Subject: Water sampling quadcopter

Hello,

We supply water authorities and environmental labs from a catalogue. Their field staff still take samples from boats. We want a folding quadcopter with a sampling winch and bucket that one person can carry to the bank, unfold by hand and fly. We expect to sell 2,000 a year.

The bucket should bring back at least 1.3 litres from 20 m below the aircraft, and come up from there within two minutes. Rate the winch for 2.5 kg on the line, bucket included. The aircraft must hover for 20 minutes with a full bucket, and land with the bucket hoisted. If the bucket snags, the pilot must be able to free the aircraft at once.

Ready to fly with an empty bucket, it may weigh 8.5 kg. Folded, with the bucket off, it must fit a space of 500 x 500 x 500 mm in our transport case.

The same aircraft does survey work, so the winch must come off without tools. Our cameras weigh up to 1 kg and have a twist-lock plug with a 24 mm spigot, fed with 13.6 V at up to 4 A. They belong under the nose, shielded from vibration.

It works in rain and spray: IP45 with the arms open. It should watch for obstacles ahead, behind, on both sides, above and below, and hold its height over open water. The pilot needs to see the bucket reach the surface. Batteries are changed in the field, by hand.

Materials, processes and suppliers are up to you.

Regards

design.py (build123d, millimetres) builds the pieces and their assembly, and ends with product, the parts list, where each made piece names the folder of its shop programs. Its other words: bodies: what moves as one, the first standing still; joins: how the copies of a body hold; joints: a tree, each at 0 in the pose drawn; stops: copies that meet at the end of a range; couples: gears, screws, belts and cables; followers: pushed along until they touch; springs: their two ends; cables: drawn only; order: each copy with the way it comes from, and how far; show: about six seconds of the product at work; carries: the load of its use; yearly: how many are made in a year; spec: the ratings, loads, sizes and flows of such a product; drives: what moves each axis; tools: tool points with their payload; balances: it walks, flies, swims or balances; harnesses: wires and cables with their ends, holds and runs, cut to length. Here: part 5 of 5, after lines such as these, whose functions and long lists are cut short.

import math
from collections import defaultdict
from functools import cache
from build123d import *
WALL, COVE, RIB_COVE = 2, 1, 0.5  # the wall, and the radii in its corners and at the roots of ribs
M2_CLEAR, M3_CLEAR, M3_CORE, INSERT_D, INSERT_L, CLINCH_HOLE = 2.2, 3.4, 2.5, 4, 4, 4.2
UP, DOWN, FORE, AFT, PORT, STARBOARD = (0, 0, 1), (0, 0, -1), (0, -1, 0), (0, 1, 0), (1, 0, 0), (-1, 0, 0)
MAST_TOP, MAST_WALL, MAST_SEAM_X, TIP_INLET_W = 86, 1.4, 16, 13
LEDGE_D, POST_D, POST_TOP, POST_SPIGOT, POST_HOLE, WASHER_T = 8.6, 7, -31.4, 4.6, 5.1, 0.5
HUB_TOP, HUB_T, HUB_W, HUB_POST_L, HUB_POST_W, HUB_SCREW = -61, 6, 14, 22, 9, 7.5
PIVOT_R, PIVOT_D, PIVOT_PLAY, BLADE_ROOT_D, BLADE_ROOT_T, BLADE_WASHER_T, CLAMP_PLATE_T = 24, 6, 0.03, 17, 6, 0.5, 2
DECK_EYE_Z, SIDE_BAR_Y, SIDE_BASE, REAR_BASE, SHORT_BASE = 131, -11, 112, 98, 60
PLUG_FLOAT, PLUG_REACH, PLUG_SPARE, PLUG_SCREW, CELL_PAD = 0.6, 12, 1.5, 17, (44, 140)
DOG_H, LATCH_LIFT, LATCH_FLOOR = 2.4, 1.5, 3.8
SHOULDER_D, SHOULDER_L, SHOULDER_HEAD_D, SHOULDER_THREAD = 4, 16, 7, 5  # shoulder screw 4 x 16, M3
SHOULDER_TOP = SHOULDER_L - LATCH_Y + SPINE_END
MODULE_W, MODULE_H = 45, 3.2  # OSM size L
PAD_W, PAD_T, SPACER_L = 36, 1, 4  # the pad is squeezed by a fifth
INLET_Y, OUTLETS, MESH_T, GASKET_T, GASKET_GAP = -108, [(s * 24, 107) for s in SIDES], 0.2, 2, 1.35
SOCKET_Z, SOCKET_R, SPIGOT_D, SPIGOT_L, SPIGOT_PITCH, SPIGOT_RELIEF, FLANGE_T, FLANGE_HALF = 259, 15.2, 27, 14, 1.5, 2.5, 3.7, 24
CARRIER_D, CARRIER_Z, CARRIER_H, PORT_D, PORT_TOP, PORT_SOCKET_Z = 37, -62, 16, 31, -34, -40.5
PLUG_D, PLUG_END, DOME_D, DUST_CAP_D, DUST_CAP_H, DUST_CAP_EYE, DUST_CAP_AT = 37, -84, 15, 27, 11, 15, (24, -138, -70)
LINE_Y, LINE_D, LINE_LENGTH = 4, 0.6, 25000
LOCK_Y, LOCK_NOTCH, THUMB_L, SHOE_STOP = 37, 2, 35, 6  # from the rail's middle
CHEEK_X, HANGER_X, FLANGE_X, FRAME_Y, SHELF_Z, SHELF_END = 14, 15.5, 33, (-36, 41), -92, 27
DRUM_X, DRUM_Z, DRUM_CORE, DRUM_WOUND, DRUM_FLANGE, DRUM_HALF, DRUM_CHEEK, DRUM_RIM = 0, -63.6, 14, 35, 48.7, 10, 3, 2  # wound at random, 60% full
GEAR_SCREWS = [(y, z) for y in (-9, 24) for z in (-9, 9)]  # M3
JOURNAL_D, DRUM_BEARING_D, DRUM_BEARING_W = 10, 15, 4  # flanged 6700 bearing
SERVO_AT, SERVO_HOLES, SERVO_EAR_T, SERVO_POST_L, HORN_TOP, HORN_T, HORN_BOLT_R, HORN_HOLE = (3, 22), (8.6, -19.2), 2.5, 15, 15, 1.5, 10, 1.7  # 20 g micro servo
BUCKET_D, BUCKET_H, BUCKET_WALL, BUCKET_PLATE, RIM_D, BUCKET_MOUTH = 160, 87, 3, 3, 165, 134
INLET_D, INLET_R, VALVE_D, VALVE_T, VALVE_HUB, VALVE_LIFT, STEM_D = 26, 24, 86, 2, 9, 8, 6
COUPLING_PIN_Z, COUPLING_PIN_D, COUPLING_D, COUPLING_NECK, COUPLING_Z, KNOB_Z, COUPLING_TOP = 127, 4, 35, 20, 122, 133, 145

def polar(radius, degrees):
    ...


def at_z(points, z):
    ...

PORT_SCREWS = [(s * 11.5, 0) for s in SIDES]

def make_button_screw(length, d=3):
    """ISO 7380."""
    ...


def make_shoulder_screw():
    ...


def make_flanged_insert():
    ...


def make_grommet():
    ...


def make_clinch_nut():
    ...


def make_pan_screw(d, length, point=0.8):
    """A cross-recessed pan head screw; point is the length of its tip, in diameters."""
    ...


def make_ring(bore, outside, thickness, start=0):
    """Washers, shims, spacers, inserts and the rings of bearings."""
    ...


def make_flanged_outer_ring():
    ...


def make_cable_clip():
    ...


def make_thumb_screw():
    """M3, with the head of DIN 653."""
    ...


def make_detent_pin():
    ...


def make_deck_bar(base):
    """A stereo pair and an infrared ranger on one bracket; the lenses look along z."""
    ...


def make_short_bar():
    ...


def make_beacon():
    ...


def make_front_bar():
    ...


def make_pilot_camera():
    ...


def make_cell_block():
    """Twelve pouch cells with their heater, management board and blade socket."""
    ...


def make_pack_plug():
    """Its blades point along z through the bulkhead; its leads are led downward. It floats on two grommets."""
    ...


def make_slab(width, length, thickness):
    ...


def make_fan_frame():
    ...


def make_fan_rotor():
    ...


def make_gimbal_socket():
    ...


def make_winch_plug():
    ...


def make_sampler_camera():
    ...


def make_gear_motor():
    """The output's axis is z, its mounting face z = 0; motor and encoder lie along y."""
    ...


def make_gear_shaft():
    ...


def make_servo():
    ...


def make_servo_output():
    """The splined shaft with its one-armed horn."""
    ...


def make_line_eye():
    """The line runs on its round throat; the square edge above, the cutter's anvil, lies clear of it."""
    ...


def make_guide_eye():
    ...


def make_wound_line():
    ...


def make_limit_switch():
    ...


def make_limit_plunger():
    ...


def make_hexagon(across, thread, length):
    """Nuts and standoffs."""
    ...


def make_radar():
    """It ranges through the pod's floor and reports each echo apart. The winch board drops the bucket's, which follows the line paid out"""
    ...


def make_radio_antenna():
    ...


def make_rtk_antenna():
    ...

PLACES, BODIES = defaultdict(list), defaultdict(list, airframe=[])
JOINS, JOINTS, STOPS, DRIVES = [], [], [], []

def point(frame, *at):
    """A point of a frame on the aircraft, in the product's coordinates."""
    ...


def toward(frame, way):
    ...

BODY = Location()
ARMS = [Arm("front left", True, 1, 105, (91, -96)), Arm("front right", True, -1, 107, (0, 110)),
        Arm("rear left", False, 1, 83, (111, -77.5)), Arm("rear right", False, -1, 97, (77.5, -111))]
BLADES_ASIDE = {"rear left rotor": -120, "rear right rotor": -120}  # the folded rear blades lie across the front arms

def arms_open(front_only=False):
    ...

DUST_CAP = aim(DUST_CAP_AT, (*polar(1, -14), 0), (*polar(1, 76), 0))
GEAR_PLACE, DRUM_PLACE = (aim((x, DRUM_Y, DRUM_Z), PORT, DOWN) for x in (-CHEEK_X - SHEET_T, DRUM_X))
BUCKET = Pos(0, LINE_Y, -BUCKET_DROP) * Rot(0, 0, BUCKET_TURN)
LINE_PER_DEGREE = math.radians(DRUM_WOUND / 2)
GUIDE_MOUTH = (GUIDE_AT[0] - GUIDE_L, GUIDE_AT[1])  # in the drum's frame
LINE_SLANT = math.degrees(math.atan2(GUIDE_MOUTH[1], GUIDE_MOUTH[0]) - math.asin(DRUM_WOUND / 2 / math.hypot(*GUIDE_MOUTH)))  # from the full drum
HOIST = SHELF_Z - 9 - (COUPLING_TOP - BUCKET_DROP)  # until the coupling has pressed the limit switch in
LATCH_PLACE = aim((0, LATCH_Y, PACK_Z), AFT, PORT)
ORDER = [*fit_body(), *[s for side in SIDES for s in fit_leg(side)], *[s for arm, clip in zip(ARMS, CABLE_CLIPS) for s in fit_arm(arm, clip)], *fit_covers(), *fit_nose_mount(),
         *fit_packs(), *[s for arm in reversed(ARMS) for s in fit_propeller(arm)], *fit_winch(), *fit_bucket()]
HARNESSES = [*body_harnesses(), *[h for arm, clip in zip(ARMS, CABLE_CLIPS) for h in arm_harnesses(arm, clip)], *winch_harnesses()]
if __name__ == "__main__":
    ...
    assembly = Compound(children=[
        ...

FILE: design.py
        *[at * make_ring(PIVOT_D + 0.1, HUB_W, BLADE_WASHER_T) for at in PLACES["Blade washer"]],  # Blade washer
        *[at * make_radio_antenna() for at in PLACES["Radio antenna"]],  # Radio antenna
        *[at * make_rtk_antenna() for at in PLACES["RTK antenna"]],  # RTK antenna
        *[at * make_cell_block() for at in PLACES["Cell block"]],  # Cell block
        *[at * make_slab(*CELL_PAD, GASKET_T) for at in PLACES["Cell pad"]],  # Cell pad
        *[at * make_pack_plug() for at in PLACES["Pack plug"]],  # Pack plug
        *[at * make_front_bar() for at in PLACES["Front vision bar"]],  # Front vision bar
        *[at * make_deck_bar(SIDE_BASE) for at in PLACES["Side vision bar"]],  # Side vision bar
        *[at * make_deck_bar(REAR_BASE) for at in PLACES["Rear vision bar"]],  # Rear vision bar
        *[at * make_short_bar() for at in PLACES["Short vision bar"]],  # Short vision bar
        *[at * make_pilot_camera() for at in PLACES["Pilot camera"]],  # Pilot camera
        *[at * make_beacon() for at in PLACES["Beacon"]],  # Beacon
        *[at * make_slab(MODULE_W, MODULE_W, MODULE_H) for at in PLACES["Vision processor"]],  # Vision processor
        *[at * make_slab(PAD_W, PAD_W, PAD_T) for at in PLACES["Thermal pad"]],  # Thermal pad
        *[at * make_slab(48, 30, MESH_T) for at in PLACES["Inlet mesh"]],  # Inlet mesh
        *[at * make_slab(22, 22, MESH_T) for at in PLACES["Vent mesh"]],  # Vent mesh
        *[at * make_slab(TIP_INLET_W + 2, 5, MESH_T) for at in PLACES["Tip mesh"]],  # Tip mesh
        *[at * make_ring(3.2, 5, SPACER_L) for at in PLACES["Sink spacer"]],  # Sink spacer
        *[at * make_fan_frame() for at in PLACES["Fan frame"]],  # Fan frame
        *[at * make_fan_rotor() for at in PLACES["Fan rotor"]],  # Fan rotor
        *[at * make_gimbal_socket() for at in PLACES["Gimbal socket"]],  # Gimbal socket
        *[at * make_winch_plug() for at in PLACES["Winch plug"]],  # Winch plug
        *[at * make_sampler_camera() for at in PLACES["Sampler camera"]],  # Sampler camera
        *[at * make_gear_motor() for at in PLACES["Gear motor"]],  # Gear motor
        *[at * make_gear_shaft() for at in PLACES["Gear motor shaft"]],  # Gear motor shaft
        *[at * make_flanged_outer_ring() for at in PLACES["Drum bearing outer ring"]],  # Drum bearing outer ring
        *[at * make_ring(JOURNAL_D, 12.3, DRUM_BEARING_W) for at in PLACES["Drum bearing inner ring"]],  # Drum bearing inner ring
        *[at * make_wound_line() for at in PLACES["Wound line"]],  # Wound line
        *[at * make_line_eye() for at in PLACES["Line eye"]],  # Line eye
        *[at * make_guide_eye() for at in PLACES["Guide eye"]],  # Guide eye
        *[at * make_servo() for at in PLACES["Servo"]],  # Servo
        *[at * make_servo_output() for at in PLACES["Servo output"]],  # Servo output
        *[at * make_hexagon(4, 2, SERVO_POST_L) for at in PLACES["Servo standoff"]],  # Servo standoff
        *[at * make_limit_switch() for at in PLACES["Limit switch"]],  # Limit switch
        *[at * make_limit_plunger() for at in PLACES["Limit plunger"]],  # Limit plunger
        *[at * make_hexagon(10, 6, 3.2) for at in PLACES["Switch nut"]],  # Switch nut
        *[at * make_radar() for at in PLACES["Radar"]],  # Radar
        *[at * make_detent_pin() for at in PLACES["Detent pin"]],  # Detent pin
        *[at * make_cable_clip() for at in PLACES["Cable clip"]],  # Cable clip
        *[at * make_thumb_screw() for at in PLACES["Thumb screw"]],  # Thumb screw
        *[at * make_shoulder_screw() for at in PLACES["Shoulder screw"]],  # Shoulder screw
        *[at * make_grommet() for at in PLACES["Grommet"]],  # Grommet
        *[at * make_ring(3.2, 7, WASHER_T) for at in PLACES["Washer M3"]],  # Washer M3
        *[at * make_ring(3, INSERT_D, INSERT_L, -INSERT_L) for at in PLACES["Insert M3"]],  # Insert M3
        *[at * make_flanged_insert() for at in PLACES["Flanged insert M3"]],  # Flanged insert M3
        *[at * make_clinch_nut() for at in PLACES["Clinch nut"]],  # Clinch nut
        *[at * make_hexagon(3.2, 1.6, 1.3) for at in PLACES["Nut M1.6"]],  # Nut M1.6
        *[at * make_pan_screw(1.6, 4, 0.15) for at in PLACES["Screw M1.6x4"]],  # Screw M1.6x4
        *[at * make_pan_screw(2, 6, 0.15) for at in PLACES["Screw M2x6"]],  # Screw M2x6
        *[at * make_button_screw(6) for at in PLACES["Screw M3x6"]],  # Screw M3x6
        *[at * make_button_screw(8) for at in PLACES["Screw M3x8"]],  # Screw M3x8
        *[at * make_button_screw(10) for at in PLACES["Screw M3x10"]],  # Screw M3x10
        *[at * make_button_screw(12) for at in PLACES["Screw M3x12"]],  # Screw M3x12
        *[at * make_button_screw(14) for at in PLACES["Screw M3x14"]],  # Screw M3x14
        *[at * make_button_screw(20) for at in PLACES["Screw M3x20"]],  # Screw M3x20
        *[at * make_pan_screw(2.2, 6.5) for at in PLACES["Screw 2.2x6.5"]],  # Screw 2.2x6.5
        *[at * make_pan_screw(2.2, 9.5) for at in PLACES["Screw 2.2x9.5"]],  # Screw 2.2x9.5
        *[at * make_pan_screw(2.2, 9.5) for at in PLACES["Stainless screw 2.2x9.5"]],  # Stainless screw 2.2x9.5
        *[at * make_pan_screw(2.9, 8) for at in PLACES["Screw 2.9x8"]],  # Screw 2.9x8
        *[at * make_pan_screw(2.9, 9.5) for at in PLACES["Screw 2.9x9.5"]],  # Screw 2.9x9.5
        *[at * make_pan_screw(2.9, 13) for at in PLACES["Screw 2.9x13"]],  # Screw 2.9x13
    ])


def made(folder, material, finish, **more):
    return {"folder": folder, "material": material, "finish": finish, **more}


def bought(name, finish=None, grams=None, material=None, **more):
    return {key: value for key, value in {"bought": name, "finish": finish, "grams": grams, "material": material, **more}.items() if value is not None}


def threads(mouths, way, depth, d=3, pitch=0.5, male=False):
    return [{"male": male, "d": d, "pitch": pitch, "from": list(at), "to": list(Vector(at) + Vector(way) * depth)} for at in mouths]


GREY, BLACK, GREY_PAINT, BLACK_PAINT, CARBON = "#45484f plastic", "#1c1d21 plastic", "#45484f paint", "#18191c paint", "#232428 plastic"
NYLON, SHELL, ACETAL, RUBBER, FOAM = "PA6-GF30", "PC-ABS", "acetal (POM)", "rubber EPDM", "foam"
DIE_CAST, SHEET, STEEL = "aluminium A380", "aluminium 5052-H32", "blackened steel"
ALL_ROTORS = lambda turns: {f"{arm.name} rotor": 360 * turns for arm in ARMS}

product = {
    "name": "Folding quadcopter with water sampling winch",
    "yearly": 2000,
    "pieces": {
        "Chassis": made("chassis", NYLON, GREY),
        "Belly cover": made("belly_cover", NYLON, GREY),
        "Lead grommet": made("lead_grommet", RUBBER, "black rubber"),
        "Spine": made("spine", DIE_CAST, GREY_PAINT),
        "Tower": made("tower", SHELL, GREY),
        "Nose": made("nose", SHELL, GREY),
        "Deck": made("deck", SHELL, GREY),
        "Roof": made("roof", SHELL, GREY),
        "Power key": made("power_key", RUBBER, "black rubber"),
        "Bar gasket": made("bar_gasket", FOAM, "black rubber"),
        "Beacon gasket": made("beacon_gasket", FOAM, "black rubber"),
        "Pack upper half": made("pack_upper_half", "PC-ABS V0", BLACK),
        "Pack lower half": made("pack_lower_half", "PC-ABS V0", BLACK),
        "Gauge lens": made("gauge_lens", "PC", "#46d68a plastic"),
        "Latch plate": made("latch_plate", NYLON, GREY),
        "Latch": made("latch", NYLON, BLACK),
        "Latch spring": made("latch_spring", "stainless steel 304", "stainless steel"),
        "Stub front left": made("stub_front_left", DIE_CAST, GREY_PAINT),
        "Stub front right": made("stub_front_right", DIE_CAST, GREY_PAINT),
        "Stub rear left": made("stub_rear_left", DIE_CAST, GREY_PAINT),
        "Stub rear right": made("stub_rear_right", DIE_CAST, GREY_PAINT),
        "Arm ferrule": made("arm_ferrule", "aluminium 7075-T6", "black anodised"),
        "Hinge pin": made("hinge_pin", "stainless steel 304", "stainless steel"),
        "Lock sleeve": made("lock_sleeve", NYLON, BLACK),
        "Stop ring": made("stop_ring", RUBBER, "black rubber"),
        "Tube bung": made("tube_bung", RUBBER, "black rubber"),
        "Motor housing": made("motor_housing", NYLON, BLACK),
        "Clamp cap": made("clamp_cap", NYLON, BLACK),
        "Lamp lens": made("lamp_lens", "PC", "clear"),
        "Antenna mast": made("antenna_mast", SHELL, BLACK),
        "RTK base": made("rtk_base", SHELL, BLACK),
        "RTK cap": made("rtk_cap", SHELL, BLACK),
        "Motor base": made("motor_base", DIE_CAST, "aluminium"),
        "Motor bell": made("motor_bell", DIE_CAST, BLACK_PAINT),
        "Motor shaft": made("motor_shaft", "stainless steel 420", "stainless steel"),
        "Propeller hub": made("propeller_hub", "aluminium 7075-T6", "black anodised"),

        "Clamp plate": made("clamp_plate", SHEET, "black anodised"),
        "Blade CCW": made("blade_ccw", NYLON, BLACK),
        "Blade CW": made("blade_cw", NYLON, BLACK),
        "Leg socket": made("leg_socket", DIE_CAST, GREY_PAINT, threads=threads([(0, 0, 0)], DOWN, SPIGOT_L, SPIGOT_D, SPIGOT_PITCH, True)),
        "Leg collar": made("leg_collar", NYLON, BLACK, threads=threads([(0, 0, 0)], DOWN, SPIGOT_L + 1, SPIGOT_D, SPIGOT_PITCH)),
        "Strut ring": made("strut_ring", NYLON, BLACK),
        "Skid tee": made("skid_tee", NYLON, BLACK),
        "Skid cap": made("skid_cap", RUBBER, "black rubber"),
        "Nose bracket": made("nose_bracket", NYLON, BLACK),
        "Socket carrier": made("socket_carrier", NYLON, BLACK),
        "Damper": made("damper", "silicone", "black rubber"),
        "Safety pin": made("safety_pin", NYLON, BLACK),
        "Dust cap": made("dust_cap", RUBBER, "black rubber"),
        "Pod": made("pod", "PA6", BLACK),
        "Pod lid": made("pod_lid", "PA6", BLACK),
        "Winch rail": made("winch_rail", "aluminium 6061-T6", "black anodised"),
        "Winch shoe": made("winch_shoe", SHEET, "black anodised"),
        "Winch frame": made("winch_frame", SHEET, "aluminium"),
        "Bearing hanger": made("bearing_hanger", SHEET, "aluminium"),
        "Drum": made("drum", NYLON, BLACK),
        "Drum guard": made("drum_guard", NYLON, BLACK),
        "Cutter": made("cutter", "stainless steel 420", "stainless steel"),
        "Coupling": made("coupling", ACETAL, BLACK),
        "Handle": made("handle", ACETAL, BLACK),
        "Bucket wall": made("bucket_wall", "acrylic", "clear"),
        "Bucket floor": made("bucket_floor", "acrylic", "clear"),
        "Bucket rim": made("bucket_rim", "acrylic", "clear"),
        "Bucket lug": made("bucket_lug", "acrylic", "clear"),
        "Lid flap": made("lid_flap", "acrylic", "clear"),
        "Valve disc": made("valve_disc", "silicone", "clear"),
        "Valve stem": made("valve_stem", "acrylic", "clear"),
        "Heat sink": made("heat_sink", "aluminium 6063-T6", "aluminium"),
        "Power board": made("power_board", "FR4", "green plastic"),
        "Core board": made("core_board", "FR4", "green plastic"),
        "Flight controller": made("flight_controller", "FR4", "green plastic"),
        "RTK board": made("rtk_board", "FR4", "green plastic"),
        "Speed controller": made("speed_controller", "FR4", "green plastic"),
        "Lamp board": made("lamp_board", "FR4", "white plastic"),
        "Winch board": made("winch_board", "FR4", "green plastic"),
        "Front arm tube": bought("carbon fibre tube 24 x 22, cut to 323 and drilled", CARBON, 36, "carbon fibre"),
        "Rear arm tube": bought("carbon fibre tube 24 x 22, cut to 260 and drilled", CARBON, 29, "carbon fibre"),
        "Strut tube": bought("carbon fibre tube 22 x 20, cut to 267", CARBON, 27, "carbon fibre"),
        "Skid tube": bought("carbon fibre tube 18 x 16, cut to 332", CARBON, 27, "carbon fibre"),
        "Stator": bought("frameless brushless outrunner motor 6009, 110 KV, 52.8 V 700 W, 0.7 N m", "copper", 112, "copper on silicon steel"),
        "Magnet ring": bought("frameless brushless outrunner motor 6009, 110 KV, 52.8 V 700 W, 0.7 N m", "nickel", 32, "steel and NdFeB"),
        "Rotor bearing outer ring": bought("BEARING 686"),
        "Rotor bearing inner ring": bought("BEARING 686"),
        "Rotor shim": bought("shim ring 6 x 8 x 0.5", "steel", 0.1, "steel"),
        "Insulating washer": bought("self-adhesive polyimide insulating washer 7 x 28 x 0.2", "#c8781e plastic", 0.15, "polyimide"),
        "Rotor clip": bought("DIN6799 5", flexible=True),
        "Damper clip": bought("DIN6799 5", STEEL, flexible=True),
        "Hinge washer": bought("DIN137 M4"),
        "Sleeve O-ring": bought("ORING 24x1"),
        "Hinge clip": bought("DIN6799 3.2", flexible=True),
        "Blade washer": bought("PTFE washer 6 x 14 x 0.5", "white plastic", 0.14, "PTFE"),
        "Radio antenna": bought("dual-band dipole antenna 2.4 and 5.8 GHz with coaxial lead", "black plastic", 3, "FR4"),
        "RTK antenna": bought("active dual-band GNSS stacked patch antenna, 44 mm, with coaxial lead", "#c9b79c plastic", 38, "ceramic"),
        "Cell block": bought("lithium polymer battery 12S, 52.8 V 5935 mAh 274 Wh, with protection board, thermistor, heater and blade socket", "aluminium", 1215, "lithium polymer"),
        "Cell pad": bought("double-sided foam pad 44 x 140 x 2", "black rubber", 1.5, "foam"),
        "Pack plug": bought("battery blade connector 60 V 60 A, panel mount, with leads", "black plastic", 14, "PBT and copper"),
        "Front vision bar": bought("stereo camera and infrared range module, base 102, 5 V 1 W", "#0c0d10 plastic", 34, "aluminium and glass"),
        "Side vision bar": bought("stereo camera and infrared range module, base 112, 5 V 1 W", "#0c0d10 plastic", 24, "aluminium and glass"),
        "Rear vision bar": bought("stereo camera and infrared range module, base 98, 5 V 1 W", "#0c0d10 plastic", 22, "aluminium and glass"),
        "Short vision bar": bought("stereo camera and infrared range module, base 60, 5 V 1 W", "#0c0d10 plastic", 15, "aluminium and glass"),
        "Pilot camera": bought("camera module, 145 degrees, 5 V 1 W", "#0c0d10 plastic", 16, "aluminium and glass"),
        "Beacon": bought("LED strobe and flood module, 12 V 3 W", "#e8e8e0 plastic", 9, "polycarbonate"),
        "Vision processor": bought("system-on-module RK3588, OSM size L 45 x 45, with 8 GB LPDDR4X, 32 GB eMMC, clocks and regulators, 5 V 5 W", "nickel", 14, "FR4 and steel"),
        "Thermal pad": bought("self-adhesive thermal pad 36 x 36 x 1, 3 W/mK", "grey rubber", 3.5, "silicone"),
        "Inlet mesh": bought("self-adhesive water-repellent vent mesh 48 x 30", "black plastic", 0.2, "polyester"),
        "Vent mesh": bought("self-adhesive water-repellent vent mesh 22 x 22", "black plastic", 0.1, "polyester"),
        "Tip mesh": bought("self-adhesive water-repellent vent mesh 15 x 5", "black plastic", 0.02, "polyester"),
        "Sink spacer": bought("nylon spacer M3 x 4, outside 5", "white plastic", 0.05, "nylon"),
        "Fan frame": bought("axial fan with brushless motor, 40 x 40 x 10, 12 V 1 W", "black plastic", 10, "PBT"),
        "Fan rotor": bought("axial fan with brushless motor, 40 x 40 x 10, 12 V 1 W", "dark grey plastic", 7, "PBT"),
        "Gimbal socket": bought("twist-lock payload connector, socket and adapter plug, 13.6 V 4 A", BLACK_PAINT, 28, "aluminium", threads=threads(at_z(PORT_SCREWS, CARRIER_Z + CARRIER_H - WALL), DOWN, 6)),
        "Winch plug": bought("twist-lock payload connector, socket and adapter plug, 13.6 V 4 A", BLACK_PAINT, 32, "aluminium"),
        "Sampler camera": bought("stabilised dome camera module, 40 degrees, 1080p, plugs into the adapter", "#0c0d10 plastic", 6, "polycarbonate"),
        "Gear motor": bought("worm gear motor 12 V 160 rpm, 0.55 N m, 90:1, 46 x 32, shaft 8 mm, with Hall encoder", "nickel", 205, "aluminium and steel", threads=threads([(z, y, 0) for y, z in GEAR_SCREWS], DOWN, 6)),
        "Gear motor shaft": bought("worm gear motor 12 V 160 rpm, 0.55 N m, 90:1, 46 x 32, shaft 8 mm, with Hall encoder", "steel", 14, "steel"),
        "Drum bearing outer ring": bought("flanged ball bearing F6700 2RS, 10 x 15 x 4, stainless", "stainless steel", 1.3, "stainless steel"),
        "Drum bearing inner ring": bought("flanged ball bearing F6700 2RS, 10 x 15 x 4, stainless", "stainless steel", 0.8, "stainless steel"),
        "Wound line": bought("braided polyethylene line 0.6 mm, 25 m, wound", "black plastic", 6, "polyethylene cord"),
        "Line eye": bought("ceramic eyelet 2 x 6", "white plastic", 0.5, "alumina"),
        "Guide eye": bought("ceramic thread guide 1.4 x 4 x 2.4, both mouths round", "white plastic", 0.1, "alumina"),
        "Servo": bought("hobby servo micro 20 g, coreless, steel gears, 0.5 N m, 5 V, with short horn", "black anodised", 19, "aluminium"),
        "Servo output": bought("hobby servo micro 20 g, coreless, steel gears, 0.5 N m, 5 V, with short horn", "aluminium", 1.4, "steel and aluminium", threads=threads([(0, 0, HORN_TOP)], DOWN, 6, 2, 0.4)),
        "Servo standoff": bought("brass hexagon standoff M2 x 15, 4 across flats, tapped at both ends", "brass", 1.4, "brass", threads=threads([(0, 0, 0)], UP, SERVO_POST_L, 2, 0.4)),
        "Limit switch": bought("sealed plunger limit switch M6, 30 V 0.1 A", "nickel", 3, "brass", threads=threads([(0, 0, 0)], DOWN, 7, 6, 1, True)),
        "Limit plunger": bought("sealed plunger limit switch M6, 30 V 0.1 A", "stainless steel", 0.4, "stainless steel"),
        "Switch nut": bought("ISO4035 M6"),
        "Radar": bought("sealed 60 GHz multi-target FMCW radar range module, 4 GHz sweep, 22 degree beam, 0.2 to 30 m, 5 V 0.5 W", "black plastic", 5, "PBT"),
        "Detent pin": bought("ball detent pin 4 x 20, stainless", "stainless steel", 3, "stainless steel"),
        "Cable clip": bought("nylon P-clip for 5.4 mm cable", "black plastic", 0.2, "nylon"),
        "Thumb screw": bought("knurled thumb screw M3 x 35, stainless, with locking patch", STEEL, 4, "stainless steel", threads=threads([(0, 0, 0)], DOWN, THUMB_L, male=True)),
        "Shoulder screw": bought("shoulder screw 4 x 16, M3", STEEL, 2.6, "steel", threads=threads([(0, 0, -SHOULDER_L)], DOWN, SHOULDER_THREAD, male=True)),
        "Grommet": bought("silicone damping grommet for a 3.2 hole in 1.6 plate", "grey rubber", 0.06, "silicone"),
        "Washer M3": bought("ISO7089 M3", STEEL),
        "Insert M3": bought("INSERT M3x4"),
        "Flanged insert M3": bought("flanged knurled brass insert M3 x 4, flange 6.5", "brass", 0.4, "brass", threads=threads([(0, 0, 0.8)], DOWN, INSERT_L + 0.8)),
        "Clinch nut": bought("CLINCH M3"),
        "Nut M1.6": bought("ISO4032 M1.6"),
        "Screw M1.6x4": bought("ISO7045 M1.6x4"),
        "Screw M2x6": bought("ISO7045 M2x6"),
        "Screw M3x6": bought("ISO7380 M3x6", STEEL),
        "Screw M3x8": bought("ISO7380 M3x8", STEEL),
        "Screw M3x10": bought("ISO7380 M3x10", STEEL),
        "Screw M3x12": bought("ISO7380 M3x12", STEEL),
        "Screw M3x14": bought("ISO7380 M3x14", STEEL),
        "Screw M3x20": bought("ISO7380 M3x20", STEEL),
        "Screw 2.2x6.5": bought("TAPPING 2.2x6.5", STEEL),
        "Screw 2.2x9.5": bought("TAPPING 2.2x9.5", STEEL),
        "Stainless screw 2.2x9.5": bought("TAPPING 2.2x9.5", "stainless steel", material="stainless steel 316"),
        "Screw 2.9x8": bought("TAPPING 2.9x8", STEEL),
        "Screw 2.9x9.5": bought("TAPPING 2.9x9.5", STEEL),
        "Screw 2.9x13": bought("TAPPING 2.9x13", STEEL),
    },
    "bodies": dict(BODIES),
    "joins": JOINS,
    "joints": JOINTS,
    "stops": STOPS,
    "drives": DRIVES,
    "springs": [{"copy": "Latch spring-1", "from": ["latch", point(LATCH_PLACE, 0, 0, LATCH_FLOOR)], "to": ["airframe", point(LATCH_PLACE, 0, 0, SHOULDER_TOP)]}],
    "couples": [{"follows": "line", "drive": "winch", "ratio": LINE_PER_DEGREE, "drum": "Wound line-1"}],  # of the outer layer
    "followers": [{"joint": "limit", "between": ["Limit plunger-1", "Coupling-1"], "toward": -1}],
    # Rails
    #   VBAT   two 12S packs side by side, 52.8 V, 38 A (62 A for seconds); their switches follow the power key, which also cuts the drives
    #   +12V   power board, 2.2 A: core and flight boards (fused 3 A); RTK board, fan and each beacon behind a fuse of its own; each speed controller makes its own
    #   +13V6  power board, 2.6 A (fused 4 A): gimbal socket, winch board
    #   +5V    core board, 1.4 A: seven cameras, and 1 A apart: processor module; winch board, 0.9 A (1.6 A while it cuts): cutter servo, radar
    #   +3V3   on each board, for its own chips
    # Drivers and inputs
    #   rotors          a sensorless three-phase bridge under each motor, 8.1 A a phase (15 A for seconds), each on its own DShot line: "Flight link", "Core link", "... arm", "... motor"
    #   buses           CAN from the flight controller past core board and packs to the RTK board; a second CAN from the core board to the winch; each has a resistor at both ends
    #   position lamps  two low switches on the speed controller: "... lamp"
    #   cameras, fan    core board J6 to J13 and J3: "... camera", "Payload video", "Fan"
    #   aerials         core board J4, J5 (radio module) and RTK board J3, J4 (satellites): the coaxial cable of each "... arm"
    #   beacons         flight controller J2, RTK board J2: "Top beacon", "Belly beacon"
    #   power key       flight controller SW1, to both packs: "Flight link", "Core link", "... pack data"
    #   winch           bridge and Hall inputs at the winch board's J2, 2.4 A, limited to 3.3 A; the worm holds the load: "Payload", "Winch lead", "Gear motor"
    #   cutter, limit switch, radar   winch board J3, J4, J5: "Cutter servo", "Limit switch", "Radar"
    "cables": [
        {"d": LINE_D, "finish": "black plastic", "through": [["airframe", point(DRUM_PLACE, *polar(DRUM_WOUND / 2, 90 + LINE_SLANT), 0), toward(DRUM_PLACE, (*polar(1, LINE_SLANT), 0))],
                                                             ["airframe", point(DRUM_PLACE, *GUIDE_MOUTH, 0), DOWN], ["airframe", point(BODY, 0, LINE_Y, SHELF_Z - 4), DOWN],
                                                             ["bucket", point(BUCKET, 0, 0, COUPLING_TOP - 5), DOWN]]},
        {"d": 0.8, "finish": "black rubber", "through": [["airframe", point(DUST_CAP, 0, DUST_CAP_EYE, -9.5), toward(DUST_CAP, UP)], ["dust cap", point(DUST_CAP, 0, DUST_CAP_EYE, DUST_CAP_H + 0.5), toward(DUST_CAP, UP)]]},
    ],
    "harnesses": HARNESSES,
    "order": ORDER,
    "tools": [{"on": "Coupling-1", "at": point(BUCKET, 0, 0, COUPLING_PIN_Z), "payload_kg": 2.5}],
    "carries": [{"on": ["Bucket floor-1"], "newtons": 22}],  # the rated 2.5 kg less the bucket
    "balances": True,
    "show": [
        {"move": BLADES_ASIDE, "seconds": 0.5},
        {"move": arms_open(front_only=True), "seconds": 0.8},
        {"move": arms_open(), "seconds": 0.8},
        {"move": {**{f"{arm.name} lock": arm.lock_turn - 720 for arm in ARMS}, **{f"{arm.name} blade {k + 1}": -swing for arm in ARMS for k, swing in enumerate(arm.blades)}}, "seconds": 0.7},
        {"move": {f"{arm.name} lock": arm.lock_turn for arm in ARMS}, "seconds": 0.5},
        {"move": {**ALL_ROTORS(2), "valve": VALVE_LIFT, "flap 1": 55, "flap 2": 55}, "seconds": 0.9, "steady": True},
        {"move": {**ALL_ROTORS(4), "valve": 0, "flap 1": 0, "flap 2": 0}, "seconds": 0.7, "steady": True},
        {"move": {**ALL_ROTORS(10), "fan": 3600, "winch": -HOIST / LINE_PER_DEGREE}, "seconds": 2, "steady": True},
    ],
    # 6,300 g of aircraft with both packs, 480 g of winch, and an estimated 350 g of empty bucket
    # With its stock gear motor this winch weighs about 660 g; it winds 18 m a minute on the outer layer and 12 on average
    # The pod covers the downward cameras and the lower beacon: with it fitted they are switched off, and RTK and the pod's radar hold place and height
    # For IP45 the seams and the upright lenses get a bead of sealant, which isn't drawn; the rating holds with the arms locked
    "spec": {"grams": 7130, "volts": 52.8, "ip": 45, "hot": {"Cell block-1": 40, "Cell block-2": 40},  # the packs' foils only warm the cells
             "flows": [{"of": "water", "bar": 0.01, "in": point(BUCKET, *polar(INLET_R, 45), 0.5), "out": point(BUCKET, 0, 0, BUCKET_H - 1),
                        "open": {"valve": VALVE_LIFT}, "shut": {"valve": 0}, "bore": VALVE_LIFT}]},
}
